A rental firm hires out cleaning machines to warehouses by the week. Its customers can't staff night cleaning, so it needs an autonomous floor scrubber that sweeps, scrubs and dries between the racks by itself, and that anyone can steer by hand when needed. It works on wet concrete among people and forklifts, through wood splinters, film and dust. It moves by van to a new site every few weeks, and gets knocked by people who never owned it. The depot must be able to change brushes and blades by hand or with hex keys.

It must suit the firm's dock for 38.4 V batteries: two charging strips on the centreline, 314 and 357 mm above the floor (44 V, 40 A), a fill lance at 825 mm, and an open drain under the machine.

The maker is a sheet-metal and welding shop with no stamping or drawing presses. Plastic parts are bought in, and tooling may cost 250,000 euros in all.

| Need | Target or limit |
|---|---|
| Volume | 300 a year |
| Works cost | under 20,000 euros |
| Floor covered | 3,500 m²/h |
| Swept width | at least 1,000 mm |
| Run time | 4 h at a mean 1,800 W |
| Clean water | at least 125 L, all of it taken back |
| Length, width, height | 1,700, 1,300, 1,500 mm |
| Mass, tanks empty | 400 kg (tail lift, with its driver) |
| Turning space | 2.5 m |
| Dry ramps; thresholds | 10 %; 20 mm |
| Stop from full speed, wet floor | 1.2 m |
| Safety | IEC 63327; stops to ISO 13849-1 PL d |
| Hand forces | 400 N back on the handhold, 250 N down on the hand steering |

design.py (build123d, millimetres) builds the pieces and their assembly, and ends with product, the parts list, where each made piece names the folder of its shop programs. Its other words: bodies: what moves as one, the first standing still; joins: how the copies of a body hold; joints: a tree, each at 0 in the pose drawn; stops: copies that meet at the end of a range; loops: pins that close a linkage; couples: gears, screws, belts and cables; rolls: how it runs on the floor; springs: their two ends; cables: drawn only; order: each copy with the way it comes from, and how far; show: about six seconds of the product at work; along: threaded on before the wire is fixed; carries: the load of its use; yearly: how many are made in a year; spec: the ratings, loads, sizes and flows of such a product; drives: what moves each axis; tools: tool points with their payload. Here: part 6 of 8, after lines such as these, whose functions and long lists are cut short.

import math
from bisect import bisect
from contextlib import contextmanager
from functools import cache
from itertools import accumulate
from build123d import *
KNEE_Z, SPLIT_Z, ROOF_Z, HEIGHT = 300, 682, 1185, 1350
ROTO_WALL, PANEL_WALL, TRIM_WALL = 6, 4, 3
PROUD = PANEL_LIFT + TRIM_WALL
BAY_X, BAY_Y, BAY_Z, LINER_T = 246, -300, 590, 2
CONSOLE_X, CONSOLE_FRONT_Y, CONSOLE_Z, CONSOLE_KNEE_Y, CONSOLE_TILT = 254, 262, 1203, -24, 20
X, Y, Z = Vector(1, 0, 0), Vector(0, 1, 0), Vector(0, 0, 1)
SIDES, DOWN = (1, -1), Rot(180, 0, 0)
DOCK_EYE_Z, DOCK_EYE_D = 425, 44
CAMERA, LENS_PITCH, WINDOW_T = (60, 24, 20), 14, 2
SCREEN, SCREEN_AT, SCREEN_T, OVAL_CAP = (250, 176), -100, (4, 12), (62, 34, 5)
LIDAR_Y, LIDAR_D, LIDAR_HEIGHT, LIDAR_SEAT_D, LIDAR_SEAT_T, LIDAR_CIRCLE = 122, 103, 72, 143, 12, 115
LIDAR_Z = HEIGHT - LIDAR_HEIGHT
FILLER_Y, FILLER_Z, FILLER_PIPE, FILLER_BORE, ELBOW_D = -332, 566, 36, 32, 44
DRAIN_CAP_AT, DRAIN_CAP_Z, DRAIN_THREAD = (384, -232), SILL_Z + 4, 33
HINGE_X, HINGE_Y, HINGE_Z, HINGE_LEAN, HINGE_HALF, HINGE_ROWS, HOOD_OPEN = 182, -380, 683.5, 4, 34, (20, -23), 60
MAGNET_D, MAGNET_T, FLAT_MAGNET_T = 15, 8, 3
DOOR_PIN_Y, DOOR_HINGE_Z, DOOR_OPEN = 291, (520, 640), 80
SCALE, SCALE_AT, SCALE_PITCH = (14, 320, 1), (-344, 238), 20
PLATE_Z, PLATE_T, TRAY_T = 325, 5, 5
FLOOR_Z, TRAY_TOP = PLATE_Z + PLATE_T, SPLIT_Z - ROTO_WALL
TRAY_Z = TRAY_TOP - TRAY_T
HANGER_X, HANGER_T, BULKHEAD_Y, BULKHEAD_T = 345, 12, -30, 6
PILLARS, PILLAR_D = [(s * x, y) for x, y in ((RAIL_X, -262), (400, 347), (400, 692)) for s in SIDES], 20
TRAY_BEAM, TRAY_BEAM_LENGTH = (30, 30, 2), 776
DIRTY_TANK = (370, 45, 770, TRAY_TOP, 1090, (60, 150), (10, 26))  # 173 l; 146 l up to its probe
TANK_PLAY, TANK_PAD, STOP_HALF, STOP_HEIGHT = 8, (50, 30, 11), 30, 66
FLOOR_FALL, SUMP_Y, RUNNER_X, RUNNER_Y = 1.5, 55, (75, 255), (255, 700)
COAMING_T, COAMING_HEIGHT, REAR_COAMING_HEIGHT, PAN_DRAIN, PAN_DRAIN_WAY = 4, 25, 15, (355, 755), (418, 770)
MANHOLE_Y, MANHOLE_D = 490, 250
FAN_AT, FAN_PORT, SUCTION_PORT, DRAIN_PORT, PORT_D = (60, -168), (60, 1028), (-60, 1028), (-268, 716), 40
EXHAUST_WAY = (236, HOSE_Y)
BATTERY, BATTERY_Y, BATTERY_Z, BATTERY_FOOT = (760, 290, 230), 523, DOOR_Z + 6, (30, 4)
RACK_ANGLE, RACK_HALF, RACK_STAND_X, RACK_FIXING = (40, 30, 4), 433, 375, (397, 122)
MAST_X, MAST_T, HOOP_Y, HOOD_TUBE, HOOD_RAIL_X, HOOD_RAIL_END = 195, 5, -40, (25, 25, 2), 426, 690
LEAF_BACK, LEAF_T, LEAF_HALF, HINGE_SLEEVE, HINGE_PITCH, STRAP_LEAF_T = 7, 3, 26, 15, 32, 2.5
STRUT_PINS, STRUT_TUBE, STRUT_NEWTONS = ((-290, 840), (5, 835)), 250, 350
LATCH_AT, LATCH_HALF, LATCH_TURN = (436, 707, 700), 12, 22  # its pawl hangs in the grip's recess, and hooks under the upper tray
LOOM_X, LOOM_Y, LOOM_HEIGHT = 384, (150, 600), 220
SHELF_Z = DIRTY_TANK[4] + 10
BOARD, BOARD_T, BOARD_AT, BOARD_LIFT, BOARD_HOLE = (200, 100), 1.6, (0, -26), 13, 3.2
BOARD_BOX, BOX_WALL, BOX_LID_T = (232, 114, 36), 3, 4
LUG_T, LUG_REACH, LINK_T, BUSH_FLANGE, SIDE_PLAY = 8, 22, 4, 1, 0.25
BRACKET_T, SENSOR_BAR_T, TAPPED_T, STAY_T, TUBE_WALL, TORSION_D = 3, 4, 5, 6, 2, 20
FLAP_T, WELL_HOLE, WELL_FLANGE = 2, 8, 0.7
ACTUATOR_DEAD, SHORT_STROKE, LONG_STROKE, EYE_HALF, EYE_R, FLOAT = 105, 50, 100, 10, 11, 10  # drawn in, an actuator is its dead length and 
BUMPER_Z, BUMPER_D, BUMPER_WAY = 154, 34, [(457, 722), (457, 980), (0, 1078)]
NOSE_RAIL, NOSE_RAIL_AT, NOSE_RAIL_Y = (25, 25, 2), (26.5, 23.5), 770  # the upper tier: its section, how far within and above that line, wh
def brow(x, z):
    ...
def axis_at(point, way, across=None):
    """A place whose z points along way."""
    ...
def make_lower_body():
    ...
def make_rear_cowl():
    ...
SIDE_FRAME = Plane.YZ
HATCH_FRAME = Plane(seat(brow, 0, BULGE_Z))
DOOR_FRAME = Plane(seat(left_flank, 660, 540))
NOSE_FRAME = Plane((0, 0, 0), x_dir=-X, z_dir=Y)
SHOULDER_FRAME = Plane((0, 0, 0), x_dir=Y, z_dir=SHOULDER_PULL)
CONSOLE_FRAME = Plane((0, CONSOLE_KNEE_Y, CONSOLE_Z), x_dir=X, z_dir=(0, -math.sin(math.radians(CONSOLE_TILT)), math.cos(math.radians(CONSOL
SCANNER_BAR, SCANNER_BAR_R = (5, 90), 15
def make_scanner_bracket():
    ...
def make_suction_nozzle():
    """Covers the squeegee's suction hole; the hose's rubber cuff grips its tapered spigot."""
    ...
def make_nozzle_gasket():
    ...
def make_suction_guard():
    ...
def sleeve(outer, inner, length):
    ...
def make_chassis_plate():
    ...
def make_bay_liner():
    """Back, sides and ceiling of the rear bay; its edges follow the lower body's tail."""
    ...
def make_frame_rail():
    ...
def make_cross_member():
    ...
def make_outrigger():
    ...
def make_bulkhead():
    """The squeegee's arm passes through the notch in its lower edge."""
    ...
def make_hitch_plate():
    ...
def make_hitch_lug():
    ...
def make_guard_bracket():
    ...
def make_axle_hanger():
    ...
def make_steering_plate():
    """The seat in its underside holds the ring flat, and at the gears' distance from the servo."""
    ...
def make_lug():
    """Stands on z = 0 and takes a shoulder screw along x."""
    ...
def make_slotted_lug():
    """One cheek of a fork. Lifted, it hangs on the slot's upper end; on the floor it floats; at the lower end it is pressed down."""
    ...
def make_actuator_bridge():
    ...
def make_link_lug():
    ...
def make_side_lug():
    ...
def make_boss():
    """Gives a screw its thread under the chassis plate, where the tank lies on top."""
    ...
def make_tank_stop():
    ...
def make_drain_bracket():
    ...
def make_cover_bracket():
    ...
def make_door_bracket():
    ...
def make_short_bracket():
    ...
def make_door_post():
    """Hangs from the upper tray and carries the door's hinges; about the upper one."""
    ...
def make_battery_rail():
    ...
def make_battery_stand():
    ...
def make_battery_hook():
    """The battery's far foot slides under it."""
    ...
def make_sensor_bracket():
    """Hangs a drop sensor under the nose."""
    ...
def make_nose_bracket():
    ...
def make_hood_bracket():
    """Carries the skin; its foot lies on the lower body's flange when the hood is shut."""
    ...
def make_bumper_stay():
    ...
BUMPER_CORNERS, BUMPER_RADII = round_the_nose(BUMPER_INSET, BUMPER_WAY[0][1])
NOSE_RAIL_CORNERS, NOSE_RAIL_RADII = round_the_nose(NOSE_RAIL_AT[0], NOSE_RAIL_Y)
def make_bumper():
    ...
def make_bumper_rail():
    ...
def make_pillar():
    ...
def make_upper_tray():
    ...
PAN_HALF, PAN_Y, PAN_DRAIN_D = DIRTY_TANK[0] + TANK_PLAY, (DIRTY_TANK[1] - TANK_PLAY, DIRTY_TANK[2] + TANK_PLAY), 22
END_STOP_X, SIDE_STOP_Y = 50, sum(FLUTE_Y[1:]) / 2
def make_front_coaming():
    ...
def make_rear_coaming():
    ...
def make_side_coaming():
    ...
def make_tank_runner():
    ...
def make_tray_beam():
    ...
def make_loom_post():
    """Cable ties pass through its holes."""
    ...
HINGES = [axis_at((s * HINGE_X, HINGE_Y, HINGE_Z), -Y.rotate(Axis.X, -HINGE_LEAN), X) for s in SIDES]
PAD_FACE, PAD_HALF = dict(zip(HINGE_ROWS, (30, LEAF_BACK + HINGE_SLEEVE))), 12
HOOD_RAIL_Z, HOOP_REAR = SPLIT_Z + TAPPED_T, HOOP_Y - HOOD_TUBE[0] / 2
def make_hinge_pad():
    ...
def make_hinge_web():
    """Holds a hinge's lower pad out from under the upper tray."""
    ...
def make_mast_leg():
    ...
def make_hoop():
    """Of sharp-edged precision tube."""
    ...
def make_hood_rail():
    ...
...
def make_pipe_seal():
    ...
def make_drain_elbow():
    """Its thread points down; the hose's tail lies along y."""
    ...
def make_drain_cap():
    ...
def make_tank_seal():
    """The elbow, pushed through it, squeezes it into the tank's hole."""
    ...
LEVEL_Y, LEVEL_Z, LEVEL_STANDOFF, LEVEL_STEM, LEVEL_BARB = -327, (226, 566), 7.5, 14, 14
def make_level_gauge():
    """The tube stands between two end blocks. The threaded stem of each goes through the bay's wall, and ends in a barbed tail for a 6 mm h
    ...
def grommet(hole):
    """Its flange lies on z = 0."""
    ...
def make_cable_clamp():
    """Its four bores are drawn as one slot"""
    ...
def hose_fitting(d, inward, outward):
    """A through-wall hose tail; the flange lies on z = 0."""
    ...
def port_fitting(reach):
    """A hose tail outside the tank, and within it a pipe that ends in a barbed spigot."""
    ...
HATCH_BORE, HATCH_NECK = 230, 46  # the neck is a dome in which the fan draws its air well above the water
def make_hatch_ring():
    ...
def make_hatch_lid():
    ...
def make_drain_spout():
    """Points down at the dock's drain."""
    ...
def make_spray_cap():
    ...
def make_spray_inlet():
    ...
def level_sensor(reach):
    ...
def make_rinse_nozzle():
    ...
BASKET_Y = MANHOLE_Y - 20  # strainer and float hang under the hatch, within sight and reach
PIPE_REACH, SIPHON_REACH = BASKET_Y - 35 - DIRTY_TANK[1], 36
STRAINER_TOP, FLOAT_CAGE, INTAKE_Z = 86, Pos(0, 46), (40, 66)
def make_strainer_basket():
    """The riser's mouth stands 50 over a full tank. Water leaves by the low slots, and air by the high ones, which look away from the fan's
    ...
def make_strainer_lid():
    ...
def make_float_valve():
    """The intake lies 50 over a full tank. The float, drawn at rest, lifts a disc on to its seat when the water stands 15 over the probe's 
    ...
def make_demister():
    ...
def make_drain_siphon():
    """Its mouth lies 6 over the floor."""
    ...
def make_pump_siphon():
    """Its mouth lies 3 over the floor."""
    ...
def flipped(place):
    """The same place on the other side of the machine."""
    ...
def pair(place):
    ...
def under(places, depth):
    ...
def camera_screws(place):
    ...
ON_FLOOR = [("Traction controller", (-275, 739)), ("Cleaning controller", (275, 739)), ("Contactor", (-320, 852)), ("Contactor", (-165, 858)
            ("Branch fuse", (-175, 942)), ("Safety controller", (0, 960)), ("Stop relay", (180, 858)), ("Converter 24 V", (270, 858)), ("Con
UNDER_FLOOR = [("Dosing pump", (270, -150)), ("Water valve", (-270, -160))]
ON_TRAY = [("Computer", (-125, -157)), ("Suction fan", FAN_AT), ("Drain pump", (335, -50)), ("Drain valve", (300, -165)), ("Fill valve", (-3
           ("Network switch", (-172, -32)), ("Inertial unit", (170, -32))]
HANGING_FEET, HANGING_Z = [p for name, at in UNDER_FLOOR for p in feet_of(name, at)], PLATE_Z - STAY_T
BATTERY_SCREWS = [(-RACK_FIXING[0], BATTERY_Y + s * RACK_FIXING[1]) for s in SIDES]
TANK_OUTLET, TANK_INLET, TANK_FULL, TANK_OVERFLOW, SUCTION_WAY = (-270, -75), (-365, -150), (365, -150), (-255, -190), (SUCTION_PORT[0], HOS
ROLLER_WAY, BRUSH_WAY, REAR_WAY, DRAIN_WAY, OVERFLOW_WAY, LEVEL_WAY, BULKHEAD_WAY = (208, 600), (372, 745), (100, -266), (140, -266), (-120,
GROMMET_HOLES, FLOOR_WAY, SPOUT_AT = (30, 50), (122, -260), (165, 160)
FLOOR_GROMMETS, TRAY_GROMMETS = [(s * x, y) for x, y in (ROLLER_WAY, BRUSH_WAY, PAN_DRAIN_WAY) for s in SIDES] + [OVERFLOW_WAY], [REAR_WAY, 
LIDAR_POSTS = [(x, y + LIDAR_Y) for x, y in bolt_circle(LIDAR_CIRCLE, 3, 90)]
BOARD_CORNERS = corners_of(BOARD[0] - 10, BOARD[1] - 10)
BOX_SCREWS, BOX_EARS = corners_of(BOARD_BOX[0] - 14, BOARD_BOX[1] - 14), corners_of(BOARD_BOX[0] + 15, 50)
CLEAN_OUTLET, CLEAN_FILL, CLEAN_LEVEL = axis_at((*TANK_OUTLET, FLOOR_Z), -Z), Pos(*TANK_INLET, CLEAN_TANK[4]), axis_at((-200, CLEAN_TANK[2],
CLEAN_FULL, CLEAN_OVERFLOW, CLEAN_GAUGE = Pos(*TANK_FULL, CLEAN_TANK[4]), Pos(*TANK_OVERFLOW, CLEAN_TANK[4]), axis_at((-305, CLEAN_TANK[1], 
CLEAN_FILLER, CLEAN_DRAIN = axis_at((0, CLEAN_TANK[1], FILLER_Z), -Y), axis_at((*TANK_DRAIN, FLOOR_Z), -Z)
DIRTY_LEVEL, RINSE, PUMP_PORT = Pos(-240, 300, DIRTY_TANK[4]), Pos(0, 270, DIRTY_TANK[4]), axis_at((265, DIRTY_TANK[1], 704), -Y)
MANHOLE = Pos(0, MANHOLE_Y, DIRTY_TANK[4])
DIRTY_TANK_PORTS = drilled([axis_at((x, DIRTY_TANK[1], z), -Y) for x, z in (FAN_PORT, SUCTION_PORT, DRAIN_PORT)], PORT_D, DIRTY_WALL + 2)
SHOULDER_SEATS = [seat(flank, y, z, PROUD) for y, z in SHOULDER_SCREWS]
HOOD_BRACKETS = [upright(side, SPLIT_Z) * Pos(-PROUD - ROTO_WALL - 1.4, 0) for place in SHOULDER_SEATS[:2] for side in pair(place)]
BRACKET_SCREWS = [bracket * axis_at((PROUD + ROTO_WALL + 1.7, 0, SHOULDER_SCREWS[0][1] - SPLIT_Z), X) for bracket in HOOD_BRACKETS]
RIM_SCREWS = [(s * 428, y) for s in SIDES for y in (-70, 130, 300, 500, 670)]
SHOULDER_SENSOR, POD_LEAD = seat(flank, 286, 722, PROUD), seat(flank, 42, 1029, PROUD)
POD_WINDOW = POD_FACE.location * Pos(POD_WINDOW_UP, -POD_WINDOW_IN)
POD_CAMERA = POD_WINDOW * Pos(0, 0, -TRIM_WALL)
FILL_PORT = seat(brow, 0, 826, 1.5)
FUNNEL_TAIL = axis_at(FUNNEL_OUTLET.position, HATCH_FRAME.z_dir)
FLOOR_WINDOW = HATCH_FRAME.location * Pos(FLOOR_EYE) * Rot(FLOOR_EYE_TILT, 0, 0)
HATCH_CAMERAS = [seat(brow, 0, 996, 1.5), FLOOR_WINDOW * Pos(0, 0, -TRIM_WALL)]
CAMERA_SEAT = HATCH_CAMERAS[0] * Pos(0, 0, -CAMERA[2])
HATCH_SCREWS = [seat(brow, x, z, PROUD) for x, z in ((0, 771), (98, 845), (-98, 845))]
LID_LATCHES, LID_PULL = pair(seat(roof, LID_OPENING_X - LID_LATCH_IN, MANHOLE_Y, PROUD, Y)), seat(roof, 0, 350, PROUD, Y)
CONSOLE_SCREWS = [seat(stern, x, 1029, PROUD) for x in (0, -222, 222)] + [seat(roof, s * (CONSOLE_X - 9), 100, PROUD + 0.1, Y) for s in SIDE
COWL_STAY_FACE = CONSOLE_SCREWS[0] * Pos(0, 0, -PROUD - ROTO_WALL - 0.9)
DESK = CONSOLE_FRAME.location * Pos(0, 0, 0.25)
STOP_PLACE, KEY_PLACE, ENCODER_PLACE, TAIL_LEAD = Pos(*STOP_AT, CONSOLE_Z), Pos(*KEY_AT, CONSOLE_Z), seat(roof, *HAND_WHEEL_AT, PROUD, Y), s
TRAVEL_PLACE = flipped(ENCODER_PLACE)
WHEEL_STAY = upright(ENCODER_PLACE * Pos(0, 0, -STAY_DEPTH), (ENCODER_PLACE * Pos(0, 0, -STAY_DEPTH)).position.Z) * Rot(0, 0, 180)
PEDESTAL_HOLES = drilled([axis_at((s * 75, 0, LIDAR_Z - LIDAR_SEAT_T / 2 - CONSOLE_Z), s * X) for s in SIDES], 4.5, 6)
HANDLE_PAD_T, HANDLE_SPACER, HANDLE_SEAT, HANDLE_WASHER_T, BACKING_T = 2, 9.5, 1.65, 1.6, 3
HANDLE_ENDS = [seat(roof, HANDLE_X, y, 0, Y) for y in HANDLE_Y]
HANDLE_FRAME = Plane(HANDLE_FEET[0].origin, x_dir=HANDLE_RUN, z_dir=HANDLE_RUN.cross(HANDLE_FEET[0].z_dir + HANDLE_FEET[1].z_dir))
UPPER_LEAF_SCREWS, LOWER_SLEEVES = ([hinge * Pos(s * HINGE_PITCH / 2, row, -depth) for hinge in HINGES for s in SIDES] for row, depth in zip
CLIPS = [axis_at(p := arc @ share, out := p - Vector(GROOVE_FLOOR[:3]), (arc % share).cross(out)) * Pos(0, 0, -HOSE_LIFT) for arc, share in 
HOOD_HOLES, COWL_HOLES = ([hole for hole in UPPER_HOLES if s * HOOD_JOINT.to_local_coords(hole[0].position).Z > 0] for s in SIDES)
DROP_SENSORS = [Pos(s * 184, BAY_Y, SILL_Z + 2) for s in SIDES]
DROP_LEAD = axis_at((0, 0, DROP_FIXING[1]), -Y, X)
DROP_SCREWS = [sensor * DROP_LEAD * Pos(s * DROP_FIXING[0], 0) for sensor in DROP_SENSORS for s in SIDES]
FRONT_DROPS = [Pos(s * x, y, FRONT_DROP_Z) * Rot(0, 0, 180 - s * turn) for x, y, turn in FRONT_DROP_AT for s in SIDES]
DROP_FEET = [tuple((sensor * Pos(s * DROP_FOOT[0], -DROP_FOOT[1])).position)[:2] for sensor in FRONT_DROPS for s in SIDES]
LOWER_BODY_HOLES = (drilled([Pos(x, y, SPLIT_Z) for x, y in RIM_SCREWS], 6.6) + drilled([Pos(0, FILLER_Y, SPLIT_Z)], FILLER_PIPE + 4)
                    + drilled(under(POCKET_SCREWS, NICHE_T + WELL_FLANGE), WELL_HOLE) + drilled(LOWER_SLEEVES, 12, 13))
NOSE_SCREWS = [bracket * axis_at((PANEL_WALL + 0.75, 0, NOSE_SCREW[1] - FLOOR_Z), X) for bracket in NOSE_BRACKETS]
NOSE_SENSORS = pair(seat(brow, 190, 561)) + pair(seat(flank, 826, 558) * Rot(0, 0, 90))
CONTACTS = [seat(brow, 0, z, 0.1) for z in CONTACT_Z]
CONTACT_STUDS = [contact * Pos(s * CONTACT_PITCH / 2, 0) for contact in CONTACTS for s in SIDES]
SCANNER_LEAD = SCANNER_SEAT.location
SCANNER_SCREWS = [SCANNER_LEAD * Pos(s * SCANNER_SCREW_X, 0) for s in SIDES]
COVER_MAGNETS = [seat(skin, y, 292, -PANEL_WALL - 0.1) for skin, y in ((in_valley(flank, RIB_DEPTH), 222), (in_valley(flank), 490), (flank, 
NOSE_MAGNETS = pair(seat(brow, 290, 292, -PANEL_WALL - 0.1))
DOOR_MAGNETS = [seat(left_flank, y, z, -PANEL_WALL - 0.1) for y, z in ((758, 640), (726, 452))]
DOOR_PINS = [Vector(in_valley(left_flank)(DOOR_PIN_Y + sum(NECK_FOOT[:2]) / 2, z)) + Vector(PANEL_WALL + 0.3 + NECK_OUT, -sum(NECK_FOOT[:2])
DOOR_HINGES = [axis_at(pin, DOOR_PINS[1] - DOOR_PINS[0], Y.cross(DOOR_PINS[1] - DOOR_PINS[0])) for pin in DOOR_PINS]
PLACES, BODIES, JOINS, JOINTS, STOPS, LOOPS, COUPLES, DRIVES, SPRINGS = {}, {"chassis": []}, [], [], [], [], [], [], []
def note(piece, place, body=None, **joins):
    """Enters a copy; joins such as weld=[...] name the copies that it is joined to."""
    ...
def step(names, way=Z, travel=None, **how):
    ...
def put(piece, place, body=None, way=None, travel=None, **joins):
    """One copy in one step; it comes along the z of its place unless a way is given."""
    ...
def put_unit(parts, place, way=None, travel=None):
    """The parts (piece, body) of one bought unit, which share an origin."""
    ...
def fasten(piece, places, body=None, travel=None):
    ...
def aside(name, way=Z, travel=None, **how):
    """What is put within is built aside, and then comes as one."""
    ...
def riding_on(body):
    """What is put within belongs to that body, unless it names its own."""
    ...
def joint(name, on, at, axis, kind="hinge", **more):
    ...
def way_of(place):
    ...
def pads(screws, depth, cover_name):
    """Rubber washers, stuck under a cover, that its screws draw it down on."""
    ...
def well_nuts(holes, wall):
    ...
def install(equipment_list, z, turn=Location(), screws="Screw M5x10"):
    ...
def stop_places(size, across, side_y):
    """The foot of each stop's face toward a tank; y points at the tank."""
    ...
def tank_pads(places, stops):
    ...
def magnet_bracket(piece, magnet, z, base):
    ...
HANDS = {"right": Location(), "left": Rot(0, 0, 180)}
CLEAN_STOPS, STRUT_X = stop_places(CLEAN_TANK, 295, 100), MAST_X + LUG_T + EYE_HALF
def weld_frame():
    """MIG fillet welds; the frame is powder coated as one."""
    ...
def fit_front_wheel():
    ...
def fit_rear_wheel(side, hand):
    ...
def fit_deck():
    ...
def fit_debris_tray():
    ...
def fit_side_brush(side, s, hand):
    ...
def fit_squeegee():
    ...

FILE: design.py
def fit_lower_works():
    put("Level gauge", Pos(LEVEL_STANDOFF - BAY_X, LEVEL_Y, LEVEL_Z[0]) * Rot(0, 0, 90), way=X)
    fasten("Nut M8", [axis_at((-BAY_X - LINER_T, LEVEL_Y, z), -X) for z in LEVEL_Z])
    step([note("Level scale", axis_at((-BAY_X, *SCALE_AT), X, Y), glue="Bay liner-1")], path=[list(X * 2), list(Y * -45)])
    for piece, at in [("Large grommet", FLOOR_WAY), ("Large grommet", EXHAUST_WAY), *(("Grommet", at) for at in FLOOR_GROMMETS)]:
        put(piece, Pos(*at, FLOOR_Z), press="Chassis plate-1")
    put("Large grommet", axis_at((BULKHEAD_WAY[0], BULKHEAD_Y + BULKHEAD_T / 2, BULKHEAD_WAY[1]), Y), press="Bulkhead-1")
    install(UNDER_FLOOR, HANGING_Z, DOWN, "Screw M5x12")
    install(ON_FLOOR, FLOOR_Z)
    for sensor in DROP_SENSORS:
        put("Drop sensor", sensor, way=-Y)
    fasten("Screw M5x10", [place * Pos(0, 0, -LINER_T) * DOWN for place in DROP_SCREWS], travel=20)
    for k, sensor in enumerate(FRONT_DROPS, 1):
        ahead = -Plane(sensor).y_dir
        with aside(f"drop sensor {k}", path=[list(Z * -35), list(ahead * 180)]):
            put("Sensor bracket", axis_at((*tuple(sensor.position)[:2], PLATE_Z), -Z, ahead))
            put("Drop sensor", sensor, way=ahead)
            fasten("Screw M5x10", [sensor * DROP_LEAD * Pos(s * DROP_FIXING[0], 0, -SENSOR_BAR_T) * DOWN for s in SIDES], travel=20)
    fasten("Screw M5x8", [Pos(*at, PLATE_Z - SENSOR_BAR_T) * DOWN for at in DROP_FEET])
    put("Drain cap", Pos(*DRAIN_CAP_AT, DRAIN_CAP_Z), way=-Z)
    put("Safety edge", Pos(0, 0, BUMPER_Z), way=Y, glue="Bumper-1")
    for end in pair(axis_at((*BUMPER_CORNERS[0], BUMPER_Z), -Y)):
        put("Bumper plug", end, travel=20, press="Bumper-1")
    for end in pair(axis_at((*NOSE_RAIL_CORNERS[0], BUMPER_Z + NOSE_RAIL_AT[1]), -Y, X)):
        put("Rail plug", end, travel=20, press="Bumper rail-1")


def weld_upper_tray():
    tray = put("Upper tray", Pos(0, 0, TRAY_Z))
    for _, y in PILLARS[2::2]:
        put("Tray beam", axis_at((-TRAY_BEAM_LENGTH / 2, y, TRAY_Z - TRAY_BEAM[1] / 2), X, Y), way=-Z, weld=tray)
    ends = [put(piece, Pos(0, y, TRAY_TOP), weld=tray) for piece, y in (("Rear coaming", PAN_Y[0]), ("Front coaming", PAN_Y[1] + COAMING_T))]
    sides = [put("Side coaming", axis_at((x, 0, TRAY_TOP), Z, Y), weld=[tray, *ends]) for x in (PAN_HALF, -PAN_HALF - COAMING_T)]
    runners = [put("Tank runner", Pos(s * x, 0, TRAY_TOP), weld=tray) for x in RUNNER_X for s in SIDES]
    for s, hinge in zip(SIDES, HINGES):
        put("Pan drain", Pos(s * PAN_DRAIN[0], PAN_DRAIN[1], TRAY_Z) * DOWN, weld=tray)
        put("Strut post", Pos(s * (STRUT_X + EYE_HALF + LUG_T / 2), 0, 0), weld=tray)
        web = put("Hinge web", Pos(s * (HINGE_X + LUG_T), 0, 0), way=-Z, weld=tray)
        put("Hinge pad", hinge * Pos(0, HINGE_ROWS[1], -PAD_FACE[HINGE_ROWS[1]] - LUG_T), weld=web)
        for y in LOOM_Y:
            put("Loom post", axis_at((s * (LOOM_X - BRACKET_T / 2), y, TRAY_TOP), Z, -s * X), weld=tray)
    for piece, magnet in zip(("Short bracket", "Door bracket"), DOOR_MAGNETS):
        magnet_bracket(piece, magnet, TRAY_Z, tray)
    put("Scanner bracket", Location(), way=-Z, weld=tray)
    post = put("Door post", DOOR_HINGES[1], way=-Z, weld=tray)
    for hinge in DOOR_HINGES:
        step([note("Door hinge base", hinge, weld=post), note("Door hinge neck", hinge, "service door")], -X)
    tank_pads(stop_places(DIRTY_TANK, END_STOP_X, SIDE_STOP_Y), ends * 2 + sides)
    return tray, runners


def build_dirty_tank(bed):
    dirty = put("Dirty tank", Location(), rests=bed)
    ports = [put(piece, place, travel=PIPE_REACH + 10, weld=dirty) for piece, (place, _, _) in zip(("Pipe port", "Pipe port", "Port fitting"), DIRTY_TANK_PORTS)]
    *_, pump_port, _ = [put(piece, place, travel=80, weld=dirty) for piece, place in (("Level probe", DIRTY_LEVEL), ("Rinse nozzle", RINSE), ("Pump port", PUMP_PORT), ("Hatch ring", MANHOLE))]
    for piece, at, join in (("Drain siphon", DIRTY_TANK_PORTS[2][0].position + Y * (SIPHON_REACH + 35), {"snap": ports[2]}), ("Pump siphon", PUMP_PORT.position + Y * (SIPHON_REACH + 12), {"press": pump_port})):
        step([note(piece, Pos(at), **join)], path=[list(move) for move in (Y * 25, Z * 60, Y * (MANHOLE_Y - at.Y - 25), X * -at.X, Z * 450)])
    valve, basket = (Pos(x, BASKET_Y, z) for x, z in (FAN_PORT, SUCTION_PORT))
    with aside("float valve", path=[list(Y * 25), list(Z * 300)]):
        cage = put("Float valve", valve, snap=ports[0])
        put("Demister", valve * FLOAT_CAGE * Pos(0, 0, INTAKE_Z[0] - 4), way=-Z, travel=130, press=cage)
    step([note("Strainer basket", basket, snap=ports[1])], path=[list(Y * 25), list(Z * 300)])
    put("Strainer lid", basket * Pos(0, 0, STRAINER_TOP))
    put("Hatch lid", MANHOLE * Pos(0, 0, HATCH_NECK))

def fit_tanks():
    put("Battery", Pos(0, BATTERY_Y, BATTERY_Z), way=-X, travel=2 * RACK_HALF)
    fasten("Screw M8x16", [Pos(*at, BATTERY_Z + BATTERY_FOOT[1]) for at in BATTERY_SCREWS])
    tank_pads(CLEAN_STOPS, [f"Tank stop-{k + 1}" for k in range(len(CLEAN_STOPS))])
    with aside("clean tank"):
        clean = put("Clean tank", Location(), rests="Chassis plate-1")
        for piece, place in (("Water fitting", CLEAN_OUTLET), ("Water fitting", CLEAN_FILL), ("Gauge tail", CLEAN_GAUGE), ("Overflow fitting", CLEAN_OVERFLOW), ("Drain fitting", CLEAN_DRAIN),
                             ("Level sensor", CLEAN_LEVEL), ("Level sensor", CLEAN_FULL)):
            put(piece, place, weld=clean)
        seal = put("Tank seal", CLEAN_FILLER, press=clean)
    with aside("upper tray"):
        tray, runners = weld_upper_tray()
    fasten("Screw M10x25", [Pos(*at, TRAY_TOP) for at in PILLARS])
    for piece, at in [("Large grommet", SUCTION_WAY), ("Large grommet", EXHAUST_WAY), *(("Grommet", at) for at in TRAY_GROMMETS)]:
        put(piece, Pos(*at, TRAY_TOP), press=tray)
    with aside("filler elbow", -Y, 125):
        elbow = put("Filler elbow", Pos(0, FILLER_Y, FILLER_Z), press=seal)
        put("Pipe seal", Pos(0, FILLER_Y, SOCKET_Z), press=elbow)
    step([body := note("Lower body", Location())], path=[list(move) for move in (Y * -45, Z * 4, Y * -1100)])
    well_nuts(LOWER_BODY_HOLES, body)
    for piece, z in (("Large washer M5", SPLIT_Z), ("Button screw M5x16", SPLIT_Z + 1)):
        fasten(piece, [Pos(*at, z) for at in RIM_SCREWS])
    put("Filler shroud", Location(), way=-Z, travel=60)
    fasten("Tapping screw 25", SHROUD_SCREWS)
    with aside("filler", Z, 110):
        put("Filler pocket", Location())
        put("Filler neck", FILLER_SEAT, way=-way_of(FILLER_SEAT))
        put("Neck nut", FILLER_SEAT, travel=30)
    fasten("Button screw M4x16", POCKET_SCREWS)
    put("Filler cap", FILLER_SEAT * Pos(0, 0, 10))
    with aside("dirty tank"):
        build_dirty_tank([tray, *runners])


def fit_upper_works():
    install(ON_TRAY, TRAY_TOP)
    box = Pos(*BOARD_AT, TRAY_TOP)
    for piece, z, screws, centres, grip in (("Board box", 0, "Screw M5x10", BOX_EARS, FOOT_T), ("Control board", BOARD_LIFT, "Screw M3x6", BOARD_CORNERS, BOARD_T), ("Box lid", BOARD_BOX[2], "Screw M4x10", BOX_SCREWS, BOX_LID_T)):
        put(piece, box * Pos(0, 0, z), travel=200)
        fasten(screws, [box * Pos(*at, z + grip) for at in centres])


def weld_hood_frame():
    hoop = put("Hoop", axis_at((0, HOOP_Y, 0), -Y, X))
    rails = [put("Hood rail", axis_at((s * HOOD_RAIL_X, HOOP_REAR, HOOD_RAIL_Z + HOOD_TUBE[1] / 2), Y, X), way=-Z, weld=hoop) for s in SIDES]
    brackets = [put("Hood bracket", place, way=-Z, weld=rail) for place, rail in zip(HOOD_BRACKETS, rails * 2)]
    for s, hinge in zip(SIDES, HINGES):
        leg = put("Mast leg", Pos(s * (MAST_X + LUG_T / 2), 0, 0), way=-Z, weld=hoop)
        put("Hinge pad", hinge * Pos(0, HINGE_ROWS[0], -PAD_FACE[HINGE_ROWS[0]] - LUG_T), weld=leg)
    put("Wheel stay", WHEEL_STAY, weld=put("Mast shelf", Pos(0, 0, SHELF_Z), weld=hoop))
    put("Cover pad", COWL_STAY_FACE, travel=5, glue=put("Cowl stay", Location(), way=-Y, weld=hoop))
    step(latch := [note("Hood latch", Pos(LATCH_AT), weld=rails[0]), note("Latch pawl", Pos(LATCH_AT), "hood latch")], Y)
    joint("hood latch", "hood", LATCH_AT, -Y, range=[0, LATCH_TURN], holds_by=latch)
    return brackets


def fit_hood_frame():
    with aside("hood frame", path=[list(Z * 0.5), list(X * 8.5), list(Z * 120)]), riding_on("hood"):
        brackets = weld_hood_frame()
        for bracket, place in zip(brackets, BRACKET_SCREWS):
            pads([place * DOWN], -PROUD - ROTO_WALL - 1.7, bracket)
        fasten("Stud M5x16", [Pos(*at, SHELF_Z + 16) for at in LIDAR_POSTS])
        under_stay = ENCODER_PLACE * Pos(0, 0, -STAY_DEPTH - WHEEL_STAY_T)
        step([note("Wheel encoder", under_stay, "hood"), note("Encoder shaft", under_stay, "hand wheel")], path=[list(way_of(ENCODER_PLACE) * -50), list((X + Z) * -100)])
        put("Panel nut", ENCODER_PLACE * Pos(0, 0, -STAY_DEPTH))
    fasten("Hinge sleeve", under(LOWER_SLEEVES, HINGE_SLEEVE))
    for hinge in HINGES:
        put_unit([("Lower hinge leaf", "chassis"), ("Upper hinge leaf", "hood")], hinge, way=-Y)
    fasten("Button screw M5x25", under(LOWER_SLEEVES, -LEAF_T))
    fasten("Button screw M5x10", UPPER_LEAF_SCREWS, "hood")
    for side, s in zip(HANDS, SIDES):
        upper, lower = (Vector(s * STRUT_X, *pin) for pin in STRUT_PINS)
        along, tube, piston = (upper - lower).normalized(), side + " strut", side + " strut rod"
        step(strut := [note("Gas strut", axis_at(upper, along, X), tube), note("Gas strut rod", axis_at(lower, along, X), piston)], path=[list(Z * 40), list(X * s * 45)])
        step([note("Actuator screw", axis_at(upper + s * X * EYE_HALF, s * X), "hood")], path=[list(s * X * 36), list(Y * -150)])
        step([note("Actuator screw", axis_at(lower - s * X * EYE_HALF, -s * X))], path=[list(s * X * -70), list(Y * -450)])
        joint(piston, "chassis", lower, X, range=[-6, 6])
        joint(tube, piston, upper, along, "slide", range=[0, round(strut_length(HOOD_OPEN) - strut_length(0), 2)])
        LOOPS.append({"between": [tube, "hood"], "at": list(upper), "axis": list(X)})
    joint("hood", "chassis", HINGES[0].position, X, range=[0, HOOD_OPEN], after={"hood latch": LATCH_TURN}, holds_by=strut)
    STOPS.extend([{"joint": "hood", "at": 0, "between": [brackets[2], "Lower body-1"]}, {"joint": "hood", "at": HOOD_OPEN, "between": strut}])


@riding_on("roof lid")
def fit_roof_lid():
    latches = {side + " lid latch": place * hand * Pos(0, 0, 0.05) for (side, hand), place in zip(HANDS.items(), LID_LATCHES)}
    with aside("roof lid"):
        lid = put("Roof lid", Location())
        put("Lid seal", Location(), way=-Z, travel=10, glue=lid)
        put("Lid pull", LID_PULL * Pos(0, 0, 0.05), glue=lid)
        for name, place in latches.items():
            latch = put_unit([("Lid latch", "roof lid"), ("Latch plug", name)], place)
            put("Panel nut", place * Pos(0, 0, -TRIM_WALL - 0.1) * DOWN * Rot(0, 0, 30), travel=20)
            joint(name, "roof lid", place.position, way_of(place), range=[0, 90], holds_by=latch)
            STOPS.extend({"joint": name, "at": at, "between": latch} for at in (0, 90))
    for name, place in latches.items():
        for piece, depth in (("Latch cam", 0), ("Large washer M5", CAM_T), ("Button screw M5x10", CAM_T + 1)):
            put(piece, place * Pos(0, 0, -LID_GRIP - 0.1 - depth) * DOWN, name, travel=20)
    joint("roof lid", "hood", LID_PULL.position, Z, "slide", range=[0, 40], comes_out=True, after={name: 90 for name in latches}, holds_by="hand")


def fit_window(place):
    """Two screws pass through window and wall, into the camera behind them."""
    put("Pod window", place, travel=15)
    fasten("Button screw M3x10", under(camera_screws(place), -WINDOW_T), travel=15)


@riding_on("hood")
def fit_hood():
    with aside("rear cowl", path=[list(Z * 8), list(Y * -700)]):
        well_nuts(COWL_HOLES, put("Rear cowl", Location()))
        backing = HANDLE_SPACER - HANDLE_SEAT
        for piece, depth in (("Handle sleeve", backing), ("Foot pad", HANDLE_PAD_T - HANDLE_SEAT), ("Large washer M6", -HANDLE_SEAT)):
            fasten(piece, under(HANDLE_ENDS, depth), travel=20)
        put("Grab handle", HANDLE_FRAME.location, way=HANDLE_FRAME.y_dir)
        for piece, depth in (("Backing pad", backing - HANDLE_PAD_T), ("Backing washer", backing), ("Screw M6x25", backing + BACKING_T)):
            fasten(piece, [end * DOWN for end in under(HANDLE_ENDS, depth)])
        clips = fasten("Hose clip", CLIPS)
        fasten("Button screw M4x16", under(CLIPS, -CLIP_T - WELL_FLANGE))
        put("Drain hose", Location(), way=-Y, clamp=clips)
    with aside("hood"):
        well_nuts(HOOD_HOLES, put("Hood", Location()))
        fit_roof_lid()
    for side, s, hand in (("Right", 1, lambda place: place), ("Left", -1, flipped)):
        with aside(side.lower() + " shoulder", Vector(s, 0, 0.2).normalized()):
            shoulder_name = put(side + " shoulder", hand(SHOULDER_FRAME.location))
            pads([hand(place) for place in SHOULDER_SEATS[:2]], TRIM_WALL, shoulder_name)
            step([note("Slim camera", hand(POD_CAMERA))], path=[list(way_of(hand(POD_CAMERA)) * -5), list(-way_of(hand(POD_LEAD)) * 70)])
            fit_window(hand(POD_WINDOW) * Pos(0, 0, 0.06))
        put("Shoulder sensor", hand(SHOULDER_SENSOR) * Pos(0, 0, 0.1), glue=shoulder_name)
        fasten("Button screw M4x16", [hand(place) * Pos(0, 0, 0.15) for place in SHOULDER_SEATS[2:]])
    fasten("Button screw M5x16", BRACKET_SCREWS)
    with aside("front hatch", Y):
        hatch = put("Front hatch", HATCH_FRAME.location)
        put("Depth camera", HATCH_CAMERAS[0])
        fasten("Button screw M3x8", [place * DOWN for place in under(camera_screws(CAMERA_SEAT), TRIM_WALL)], travel=20)
        put("Slim camera", HATCH_CAMERAS[1], way=-way_of(FLOOR_WINDOW), travel=25)
        fit_window(FLOOR_WINDOW)
        put("Funnel tail", FUNNEL_TAIL, way=-HATCH_FRAME.z_dir, glue=hatch)
        put("Fill flap", FILL_PORT * Pos(0, 0, -1), glue=hatch)
    fasten("Cover screw", under(HATCH_SCREWS, -0.05))
    with aside("console", way_of(ENCODER_PLACE), 60):
        desk = put("Console", CONSOLE_FRAME.location)
        put("Console seal", CONSOLE_FRAME.location, way=-CONSOLE_FRAME.z_dir, travel=10, glue=desk)
        put("Pedestal seal", Pos(0, LIDAR_Y, CONSOLE_Z), glue=desk)
        put("Screen", DESK * Pos(0, SCREEN_AT, 0.1), glue=desk)
        put("Tail light", Location(), way=way_of(TAIL_LEAD), glue=desk)
        put_unit([("Stop button", "hood"), ("Stop button head", "hood")], STOP_PLACE * Pos(0, 0, 0.12))
        put("Key switch", KEY_PLACE * Pos(0, 0, 0.12))
        put("Travel switch", TRAVEL_PLACE * Pos(0, 0, 0.05))
        fasten("Panel nut", [place * Pos(0, 0, -TRIM_WALL - gap) * DOWN for place, gap in ((STOP_PLACE, 0.05), (KEY_PLACE, 0.05), (TRAVEL_PLACE, 0.3))])
    fasten("Button screw M4x16", under(CONSOLE_SCREWS, -0.2))
    put("Wheel seal", ENCODER_PLACE * Pos(0, 0, -0.7), press="Wheel encoder-1")
    wheel = ENCODER_PLACE * Pos(0, 0, WHEEL_LIFT)
    put("Hand wheel", wheel, "hand wheel")
    put("Set screw M5x8", wheel * HAND_WHEEL_SET_SCREW[0], "hand wheel")
    put("Wheel knob", wheel * KNOB_THREAD[0], "hand wheel")
    joint("hand wheel", "hood", ENCODER_PLACE.position, way_of(ENCODER_PLACE), holds_by=["Encoder shaft-1", "Wheel encoder-1"])
    lidar_seat = Pos(0, LIDAR_Y, LIDAR_Z - LIDAR_SEAT_T)
    fasten("Lidar post", [Pos(*at, SHELF_Z + MAST_T) for at in LIDAR_POSTS], travel=120)
    with aside("lidar"):
        seat_name = put("Lidar seat", lidar_seat)
        for at in LIDAR_PINS:
            put("Lidar pin", lidar_seat * Pos(at), press=seat_name)
        put_unit([("Lidar", "hood"), ("Lidar window", "hood")], Pos(0, LIDAR_Y, LIDAR_Z))
        put("Screw M6x20", lidar_seat * DOWN)
    fasten("Button screw M5x20", [Pos(*at, LIDAR_Z) for at in LIDAR_POSTS])
    put("Lidar pedestal", Pos(0, LIDAR_Y, CONSOLE_Z + 0.1))
    fasten("Button screw M4x12", [Pos(0, LIDAR_Y, CONSOLE_Z) * place * Pos(0, 0, 0.2) for place, _, _ in PEDESTAL_HOLES])


def magnets(places, cover_name, brackets):
    for place, bracket in zip(places, brackets):
        put("Magnet", place * DOWN, glue=cover_name, magnet=f"{bracket[0]} bracket-{bracket[1]}")


def fit_lower_covers():
    for side, s, hand in (("Right", 1, lambda place: place), ("Left", -1, flipped)):
        with aside(side.lower() + " deck cover", s * X):
            name = put(side + " deck cover", hand(SIDE_FRAME.location))
            magnets([hand(place) for place in COVER_MAGNETS], name, [("Cover", 2 * k + 1 + (s < 0)) for k in range(3)])
    with aside("service door", -X), riding_on("service door"):
        door = put("Service door", DOOR_FRAME.location, glue=["Door hinge neck-1", "Door hinge neck-2"])
        catch, _ = [put("Magnet", place * DOWN, glue=door) for place in DOOR_MAGNETS]
    joint("service door", "chassis", DOOR_PINS[0], way_of(DOOR_HINGES[0]), range=[0, DOOR_OPEN], holds_by=[catch, "Short bracket-1"])
    STOPS.extend([{"joint": "service door", "at": 0, "between": [catch, "Short bracket-1"]}, {"joint": "service door", "at": DOOR_OPEN, "between": ["Door hinge neck-1", "Door hinge base-1"]}])
    put("Lidar pocket", Location(), way=Y)
    put("Scanner", SCANNER_LEAD, way=Y, travel=90)
    fasten("Button screw M4x16", [place * DOWN for place in under(SCANNER_SCREWS, TRIM_WALL + SCANNER_BAR[0])])
    with aside("nose", Y, 110):
        nose = put("Nose", NOSE_FRAME.location)
        magnets(NOSE_MAGNETS, nose, [("Cover", 7), ("Cover", 8)])
        pads(NOSE_SCREWS, PANEL_WALL + 0.1, nose)
        put("Nose light", Location(), way=Y, glue=nose)
        put("Dock eye", axis_at(brow(0, DOCK_EYE_Z), Y), glue=nose)
        for place in NOSE_SENSORS:
            put("Ultrasonic sensor", place * Pos(0, 0, 0.1), glue=nose)
        fasten("Charging contact", CONTACTS)
        for piece, depth in (("Contact sleeve", SLEEVE_GRIP), ("Screw M5x12", SLEEVE_GRIP + SLEEVE_FLANGE)):
            fasten(piece, [place * DOWN for place in under(CONTACT_STUDS, depth)])
    fasten("Button screw M5x10", NOSE_SCREWS)


weld_frame()
fit_front_wheel()
fit_lower_works()
fit_deck()
fit_debris_tray()
for side, s in zip(HANDS, SIDES):
    fit_side_brush(side, s, HANDS[side])
fit_tanks()
fit_squeegee()
for side in HANDS:
    fit_rear_wheel(side, HANDS[side])
fit_upper_works()
fit_hood_frame()
fit_hood()
fit_lower_covers()


def copies(name, shape):
    return [shape.moved(place) for place in PLACES[name]]


if __name__ == "__main__":
    assembly = Compound(children=[
        *copies("Chassis plate", make_chassis_plate()),  # Chassis plate
        *copies("Steering plate", make_steering_plate()),  # Steering plate
        *copies("Frame rail", make_frame_rail()),  # Frame rail
        *copies("Cross member", make_cross_member()),  # Cross member
        *copies("Outrigger", make_outrigger()),  # Outrigger
        *copies("Bulkhead", make_bulkhead()),  # Bulkhead
        *copies("Axle hanger", make_axle_hanger()),  # Axle hanger
        *copies("Link lug", make_link_lug()),  # Link lug
        *copies("Lug", make_lug()),  # Lug
        *copies("Side lug", make_side_lug()),  # Side lug
        *copies("Actuator bridge", make_actuator_bridge()),  # Actuator bridge
        *copies("Tank stop", make_tank_stop()),  # Tank stop
        *copies("Pillar", make_pillar()),  # Pillar
        *copies("Weld nut M8", weld_nut(8)),  # Weld nut M8
        *copies("Boss", make_boss()),  # Boss
        *copies("Battery stand", make_battery_stand()),  # Battery stand
        *copies("Battery rail", make_battery_rail()),  # Battery rail
        *copies("Battery hook", make_battery_hook()),  # Battery hook
        *copies("Drain spout", make_drain_spout()),  # Drain spout
        *copies("Drain elbow", make_drain_elbow()),  # Drain elbow
        *copies("Drain cap", make_drain_cap()),  # Drain cap
        *copies("Pan drain", hose_fitting(PAN_DRAIN_D, TRAY_T - 1, 28)),  # Pan drain
        *copies("Bay liner", make_bay_liner()),  # Bay liner
        *copies("Drain bracket", make_drain_bracket()),  # Drain bracket
        *copies("Guard bracket", make_guard_bracket()),  # Guard bracket
        *copies("Nose bracket", make_nose_bracket()),  # Nose bracket
        *copies("Cover bracket", make_cover_bracket()),  # Cover bracket
        *copies("Bumper stay", make_bumper_stay()),  # Bumper stay
        *copies("Bumper", make_bumper()),  # Bumper
        *copies("Bumper rail", make_bumper_rail()),  # Bumper rail
        *copies("Steering servo", make_steering_servo()),  # Steering servo
        *copies("Steering shaft", make_steering_shaft()),  # Steering shaft
        *copies("Screw M5x16", screw("ISO4762", 5, 16)),  # Screw M5x16
        *copies("Steering pinion", make_steering_pinion()),  # Steering pinion
        *copies("Pinion washer", make_pinion_washer()),  # Pinion washer
        *copies("Screw M5x12", screw("ISO4762", 5, 12)),  # Screw M5x12
        *copies("Steering ring outer", make_ring_outer()),  # Steering ring outer
        *copies("Steering ring inner", make_ring_inner()),  # Steering ring inner
        *copies("Screw M5x25", screw("ISO4762", 5, 25)),  # Screw M5x25
        *copies("Steering gear", make_steering_gear()),  # Steering gear
        *copies("Drive fork", make_drive_fork()),  # Drive fork
        *copies("Cable post", make_cable_post()),  # Cable post
        *copies("Cable guard", make_cable_guard()),  # Cable guard
        *copies("Grommet", grommet(GROMMET_HOLES[0])),  # Grommet
        *copies("Bore liner", flanged_bush(36, GEAR_BORE + 0.04, 27, 50, 2)),  # Bore liner
        *copies("Cable clamp", make_cable_clamp()),  # Cable clamp
        *copies("Traction motor", make_traction_motor()),  # Traction motor
        *copies("Traction output", make_traction_output()),  # Traction output
        *copies("Screw M8x25", screw("ISO4762", 8, 25)),  # Screw M8x25
        *copies("Traction brake", make_traction_brake()),  # Traction brake
        *copies("Screw M5x40", screw("ISO4762", 5, 40)),  # Screw M5x40
        *copies("Screw M5x45", screw("ISO4762", 5, 45)),  # Screw M5x45
        *copies("Drive wheel", make_drive_wheel()),  # Drive wheel
        *copies("Screw M8x20", screw("ISO4762", 8, 20)),  # Screw M8x20
        *copies("Level gauge", make_level_gauge()),  # Level gauge
        *copies("Level scale", make_level_scale()),  # Level scale
        *copies("Latch cam", make_latch_cam()),  # Latch cam
        *copies("Nut M8", lock_nut(8)),  # Nut M8
        *copies("Large grommet", grommet(GROMMET_HOLES[1])),  # Large grommet
        *copies("Dosing pump", equipment("Dosing pump")),  # Dosing pump
        *copies("Water valve", equipment("Water valve")),  # Water valve
        *copies("Traction controller", equipment("Traction controller")),  # Traction controller
        *copies("Screw M5x10", screw("ISO4762", 5, 10)),  # Screw M5x10
        *copies("Cleaning controller", equipment("Cleaning controller")),  # Cleaning controller
        *copies("Contactor", equipment("Contactor")),  # Contactor
        *copies("Safety controller", equipment("Safety controller")),  # Safety controller
        *copies("Stop relay", equipment("Stop relay")),  # Stop relay
        *copies("Main fuse", equipment("Main fuse")),  # Main fuse
        *copies("Branch fuse", equipment("Branch fuse")),  # Branch fuse
        *copies("Converter 24 V", equipment("Converter 24 V")),  # Converter 24 V
        *copies("Converter 12 V", equipment("Converter 12 V")),  # Converter 12 V
        *copies("Drop sensor", make_drop_sensor()),  # Drop sensor
        *copies("Sensor bracket", make_sensor_bracket()),  # Sensor bracket
        *copies("Safety edge", make_safety_edge()),  # Safety edge
        *copies("Bumper plug", make_bumper_plug()),  # Bumper plug
        *copies("Rail plug", make_rail_plug()),  # Rail plug
        *copies("Torsion tube", make_torsion_tube()),  # Torsion tube
        *copies("Lift link", make_lift_link()),  # Lift link
        *copies("Pivot bush", flanged_bush(10.05, 12, 7, 18, BUSH_FLANGE)),  # Pivot bush
        *copies("Pivot screw", shoulder_screw(10)),  # Pivot screw
        *copies("Deck actuator", actuator(LONG_STROKE)),  # Deck actuator
        *copies("Deck actuator rod", actuator_rod(LONG_STROKE)),  # Deck actuator rod
        *copies("Actuator screw", shoulder_screw(20)),  # Actuator screw
        *copies("Deck housing", make_deck_housing()),  # Deck housing
        *copies("Deck end", make_deck_end()),  # Deck end
        *copies("Belt guard", make_belt_guard()),  # Belt guard
        *copies("Tray rail", make_tray_rail()),  # Tray rail
        *copies("Catch tab", make_catch_tab()),  # Catch tab
        *copies("Tray hanger", make_tray_hanger()),  # Tray hanger
        *copies("Debris chute", make_debris_chute()),  # Debris chute
        *copies("Debris sill", make_debris_sill()),  # Debris sill
        *copies("Weld nut M5", weld_nut(5)),  # Weld nut M5
        *copies("Deck tower", make_deck_tower()),  # Deck tower
        *copies("Spring seat", make_spring_seat()),  # Spring seat
        *copies("Deck lug", make_deck_lug()),  # Deck lug
        *copies("Spray bar", make_spray_bar()),  # Spray bar
        *copies("Spray inlet", make_spray_inlet()),  # Spray inlet
        *copies("Spray cap", make_spray_cap()),  # Spray cap
        *copies("Roller housing", make_roller_housing()),  # Roller housing
        *copies("Roller bearing inner", bearing_ring(6202, False)),  # Roller bearing inner
        *copies("Roller bearing outer", bearing_ring(6202, True)),  # Roller bearing outer
        *copies("Roller seal", make_roller_seal()),  # Roller seal
        *copies("Roller spring", make_roller_spring()),  # Roller spring
        *copies("Drive hub", make_drive_hub()),  # Drive hub
        *copies("Core pin", spring_pin(6, 55)),  # Core pin
        *copies("Roller motor", make_roller_motor()),  # Roller motor
        *copies("Roller motor shaft", make_roller_motor_shaft()),  # Roller motor shaft
        *copies("Motor pulley", make_motor_pulley()),  # Motor pulley
        *copies("Set screw M5x8", set_screw(5, 8)),  # Set screw M5x8
        *copies("Set screw M5x16", set_screw(5, 16)),  # Set screw M5x16
        *copies("Screw M6x12", screw("ISO4762", 6, 12)),  # Screw M6x12
        *copies("Roller pulley", make_roller_pulley()),  # Roller pulley
        *copies("Pulley pin", spring_pin(5, 28)),  # Pulley pin
        *copies("Roller belt", make_roller_belt()),  # Roller belt
        *copies("Roller brush", make_roller_brush()),  # Roller brush
        *copies("Idler door", make_idler_door()),  # Idler door
        *copies("Idler hub", make_idler_hub()),  # Idler hub
        *copies("Thumb screw M5x10", thumb_screw(5, 10)),  # Thumb screw M5x10
        *copies("Skirt standoff", make_skirt_standoff()),  # Skirt standoff
        *copies("Skirt carrier", make_skirt_carrier()),  # Skirt carrier
        *copies("Skirt", make_skirt()),  # Skirt
        *copies("Rear flap", make_rear_flap()),  # Rear flap
        *copies("Skirt strap", make_skirt_strap()),  # Skirt strap
        *copies("Flap strap", make_flap_strap()),  # Flap strap
        *copies("Thumb screw M5x16", thumb_screw(5, 16)),  # Thumb screw M5x16
        *copies("Flat magnet", magnet_disc(FLAT_MAGNET_T)),  # Flat magnet

        *copies("Button screw M5x16", screw("ISO7380", 5, 16)),  # Button screw M5x16
        *copies("Debris tray", make_debris_tray()),  # Debris tray
        *copies("Deck spring", make_deck_spring()),  # Deck spring
        *copies("Spring saddle", make_spring_saddle()),  # Spring saddle
        *copies("Saddle screw", shoulder_screw(55)),  # Saddle screw
        *copies("Fork screw", shoulder_screw(30)),  # Fork screw
        *copies("Actuator", actuator(SHORT_STROKE)),  # Actuator
        *copies("Actuator rod", actuator_rod(SHORT_STROKE)),  # Actuator rod
        *copies("Side arm", make_side_arm()),  # Side arm
        *copies("Side arm cheek", make_side_arm_cheek()),  # Side arm cheek
        *copies("Slotted lug", make_slotted_lug()),  # Slotted lug
        *copies("Side motor", make_side_motor()),  # Side motor
        *copies("Side motor shaft", make_side_motor_shaft()),  # Side motor shaft
        *copies("Brush hub", make_brush_hub()),  # Brush hub
        *copies("Set screw M6x8", set_screw(6, 8)),  # Set screw M6x8
        *copies("Side brush", make_side_brush()),  # Side brush
        *copies("Battery", make_battery()),  # Battery
        *copies("Screw M8x16", screw("ISO4762", 8, 16)),  # Screw M8x16
        *copies("Clean tank", make_clean_tank()),  # Clean tank
        *copies("Water fitting", hose_fitting(16, 10, 24)),  # Water fitting
        *copies("Gauge tail", hose_fitting(9, 10, 16)),  # Gauge tail
        *copies("Overflow fitting", hose_fitting(22, 6, 28)),  # Overflow fitting
        *copies("Drain fitting", hose_fitting(28, ROTO_WALL, 30)),  # Drain fitting
        *copies("Tank seal", make_tank_seal()),  # Tank seal
        *copies("Pipe seal", make_pipe_seal()),  # Pipe seal
        *copies("Tank pad", block(*(s * size / 2 for size in TANK_PAD[:2] for s in (-1, 1)), 0, TANK_PAD[2])),  # Tank pad
        *copies("Level sensor", level_sensor(15)),  # Level sensor
        *copies("Level probe", level_sensor(72)),  # Level probe
        *copies("Upper tray", make_upper_tray()),  # Upper tray
        *copies("Scanner bracket", make_scanner_bracket()),  # Scanner bracket
        *copies("Front coaming", make_front_coaming()),  # Front coaming
        *copies("Rear coaming", make_rear_coaming()),  # Rear coaming
        *copies("Side coaming", make_side_coaming()),  # Side coaming
        *copies("Tank runner", make_tank_runner()),  # Tank runner
        *copies("Strut post", make_strut_post()),  # Strut post
        *copies("Hinge web", make_hinge_web()),  # Hinge web
        *copies("Hinge pad", make_hinge_pad()),  # Hinge pad
        *copies("Tray beam", make_tray_beam()),  # Tray beam
        *copies("Loom post", make_loom_post()),  # Loom post
        *copies("Door bracket", make_door_bracket()),  # Door bracket
        *copies("Door post", make_door_post()),  # Door post
        *copies("Short bracket", make_short_bracket()),  # Short bracket
        *copies("Screw M10x25", screw("ISO4762", 10, 25)),  # Screw M10x25
        *copies("Lower body", make_lower_body()),  # Lower body
        *copies("Well nut", make_well_nut()),  # Well nut
        *copies("Hood bracket", make_hood_bracket()),  # Hood bracket
        *copies("Cover pad", sleeve(14, 5.5, 0.8)),  # Cover pad
        *copies("Large washer M5", sleeve(15, 5.3, 1)),  # Large washer M5
        *copies("Filler elbow", make_filler_elbow()),  # Filler elbow
        *copies("Filler shroud", make_filler_shroud()),  # Filler shroud
        *copies("Tapping screw 25", screw("TAPPING", 4.2, 25)),  # Tapping screw 25
        *copies("Filler pocket", make_filler_pocket()),  # Filler pocket
        *copies("Filler neck", make_filler_neck()),  # Filler neck
        *copies("Neck nut", make_neck_nut()),  # Neck nut
        *copies("Button screw M4x16", screw("ISO7380", 4, 16)),  # Button screw M4x16
        *copies("Filler cap", make_filler_cap()),  # Filler cap
        *copies("Dirty tank", make_dirty_tank()),  # Dirty tank
        *copies("Port fitting", port_fitting(SIPHON_REACH)),  # Port fitting
        *copies("Pump port", hose_fitting(16, SIPHON_REACH, 24)),  # Pump port
        *copies("Pipe port", port_fitting(PIPE_REACH)),  # Pipe port
        *copies("Rinse nozzle", make_rinse_nozzle()),  # Rinse nozzle
        *copies("Hatch ring", make_hatch_ring()),  # Hatch ring
        *copies("Float valve", make_float_valve()),  # Float valve
        *copies("Demister", make_demister()),  # Demister
        *copies("Strainer basket", make_strainer_basket()),  # Strainer basket
        *copies("Strainer lid", make_strainer_lid()),  # Strainer lid
        *copies("Drain siphon", make_drain_siphon()),  # Drain siphon
        *copies("Pump siphon", make_pump_siphon()),  # Pump siphon
        *copies("Hatch lid", make_hatch_lid()),  # Hatch lid
        *copies("Hitch plate", make_hitch_plate()),  # Hitch plate
        *copies("Hitch lug", make_hitch_lug()),  # Hitch lug
        *copies("Washer M8", washer(8)),  # Washer M8
        *copies("Squeegee arm", make_squeegee_arm()),  # Squeegee arm
        *copies("Squeegee arm cheek", make_squeegee_arm_cheek()),  # Squeegee arm cheek
        *copies("Swing sleeve", make_swing_sleeve()),  # Swing sleeve
        *copies("Swing bush", flanged_bush(20.03, 23, 16.5, 30, 1.5)),  # Swing bush
        *copies("Swing pin", make_swing_pin()),  # Swing pin
        *copies("Squeegee tongue", make_squeegee_tongue()),  # Squeegee tongue
        *copies("Beam top", make_beam_top()),  # Beam top
        *copies("Beam rear wall", make_beam_rear_wall()),  # Beam rear wall
        *copies("Beam front wall", make_beam_front_wall()),  # Beam front wall
        *copies("Suction riser", make_suction_riser()),  # Suction riser
        *copies("Channel ceiling", make_channel_ceiling()),  # Channel ceiling
        *copies("Channel seal", make_channel_seal()),  # Channel seal
        *copies("Rear blade", make_rear_blade()),  # Rear blade
        *copies("Rear strap", make_rear_strap()),  # Rear strap
        *copies("Latch strap", make_latch_strap()),  # Latch strap
        *copies("Strap latch", make_strap_latch()),  # Strap latch
        *copies("Front blade", make_front_blade()),  # Front blade
        *copies("Front strap", make_front_strap()),  # Front strap
        *copies("End roller sleeve", make_end_roller_sleeve()),  # End roller sleeve
        *copies("End roller", make_end_roller()),  # End roller
        *copies("Bolt M8x40", screw("ISO4017", 8, 40)),  # Bolt M8x40
        *copies("Stud M8x60", stud(8, 60)),  # Stud M8x60
        *copies("Thin nut M8", plain_nut(8, THIN_NUT_T)),  # Thin nut M8
        *copies("Setting nut M8", plain_nut(8, NUTS[8][1])),  # Setting nut M8
        *copies("Castor fork", make_castor_fork()),  # Castor fork
        *copies("Castor cheek", make_castor_cheek()),  # Castor cheek
        *copies("Castor block", make_castor_block()),  # Castor block
        *copies("Wing nut M8", wing_nut(8)),  # Wing nut M8
        *copies("Castor wheel", make_castor_wheel()),  # Castor wheel
        *copies("Castor sleeve", make_castor_sleeve()),  # Castor sleeve
        *copies("Bolt M8x55", screw("ISO4017", 8, 55)),  # Bolt M8x55
        *copies("Squeegee carrier", make_squeegee_carrier()),  # Squeegee carrier
        *copies("Roll lug", make_roll_lug()),  # Roll lug
        *copies("Right beam hanger", make_right_beam_hanger()),  # Right beam hanger
        *copies("Left beam hanger", make_left_beam_hanger()),  # Left beam hanger
        *copies("Swing stop", make_swing_stop()),  # Swing stop
        *copies("Tongue hanger", make_tongue_hanger()),  # Tongue hanger
        *copies("Spring post", make_spring_post()),  # Spring post
        *copies("Nozzle gasket", make_nozzle_gasket()),  # Nozzle gasket
        *copies("Suction nozzle", make_suction_nozzle()),  # Suction nozzle
        *copies("Hose cuff", make_hose_cuff()),  # Hose cuff
        *copies("Screw M5x8", screw("ISO4762", 5, 8)),  # Screw M5x8
        *copies("Suction guard", make_suction_guard()),  # Suction guard
        *copies("Button screw M5x10", screw("ISO7380", 5, 10)),  # Button screw M5x10
        *copies("Wing screw M8x16", wing_screw(8, 16)),  # Wing screw M8x16
        *copies("Centring spring", make_centring_spring()),  # Centring spring
        *copies("Stub axle", make_stub_axle()),  # Stub axle
        *copies("Axle pin", spring_pin(6, 20)),  # Axle pin
        *copies("Washer M20", washer(20)),  # Washer M20
        *copies("Nut M20", lock_nut(20)),  # Nut M20
        *copies("Wheel centre", make_wheel_centre()),  # Wheel centre
        *copies("Rear tyre", make_rear_tyre()),  # Rear tyre
        *copies("Wheel bearing inner", bearing_ring(6205, False)),  # Wheel bearing inner
        *copies("Wheel bearing outer", bearing_ring(6205, True)),  # Wheel bearing outer
        *copies("Bearing spacer", make_bearing_spacer()),  # Bearing spacer
        *copies("Washer M16", washer(16)),  # Washer M16
        *copies("Nut M16", lock_nut(16)),  # Nut M16
        *copies("Wheel cap", make_wheel_cap()),  # Wheel cap
        *copies("Computer", equipment("Computer")),  # Computer
        *copies("Suction fan", equipment("Suction fan")),  # Suction fan
        *copies("Drain pump", equipment("Drain pump")),  # Drain pump
        *copies("Drain valve", equipment("Drain valve")),  # Drain valve
        *copies("Fill valve", equipment("Fill valve")),  # Fill valve
        *copies("Rinse valve", equipment("Rinse valve")),  # Rinse valve
        *copies("Network switch", equipment("Network switch")),  # Network switch
        *copies("Inertial unit", equipment("Inertial unit")),  # Inertial unit
        *copies("Board box", make_board_box()),  # Board box
        *copies("Control board", make_control_board()),  # Control board
        *copies("Screw M3x6", screw("ISO4762", 3, 6)),  # Screw M3x6
        *copies("Box lid", make_box_lid()),  # Box lid
        *copies("Mast leg", make_mast_leg()),  # Mast leg
        *copies("Hoop", make_hoop()),  # Hoop
        *copies("Cowl stay", make_cowl_stay()),  # Cowl stay
        *copies("Hood rail", make_hood_rail()),  # Hood rail
        *copies("Mast shelf", make_mast_shelf()),  # Mast shelf
        *copies("Wheel stay", make_wheel_stay()),  # Wheel stay
        *copies("Stud M5x16", stud(5, 16)),  # Stud M5x16
        *copies("Wheel encoder", make_wheel_encoder()),  # Wheel encoder
        *copies("Encoder shaft", make_encoder_shaft()),  # Encoder shaft
        *copies("Panel nut", make_panel_nut()),  # Panel nut
        *copies("Rear cowl", make_rear_cowl()),  # Rear cowl
        *copies("Grab handle", make_grab_handle()),  # Grab handle
        *copies("Handle sleeve", sleeve(9, 6.4, HANDLE_SPACER)),  # Handle sleeve
        *copies("Hinge sleeve", sleeve(9, 5.3, HINGE_SLEEVE)),  # Hinge sleeve
        *copies("Foot pad", sleeve(18, 9, HANDLE_PAD_T)),  # Foot pad
        *copies("Large washer M6", sleeve(18, 6.4, HANDLE_WASHER_T)),  # Large washer M6
        *copies("Backing pad", sleeve(32, 9, HANDLE_PAD_T)),  # Backing pad
        *copies("Backing washer", sleeve(32, 6.4, BACKING_T)),  # Backing washer
        *copies("Screw M6x25", screw("ISO4762", 6, 25)),  # Screw M6x25
        *copies("Hose clip", make_hose_clip()),  # Hose clip
        *copies("Drain hose", make_drain_hose()),  # Drain hose
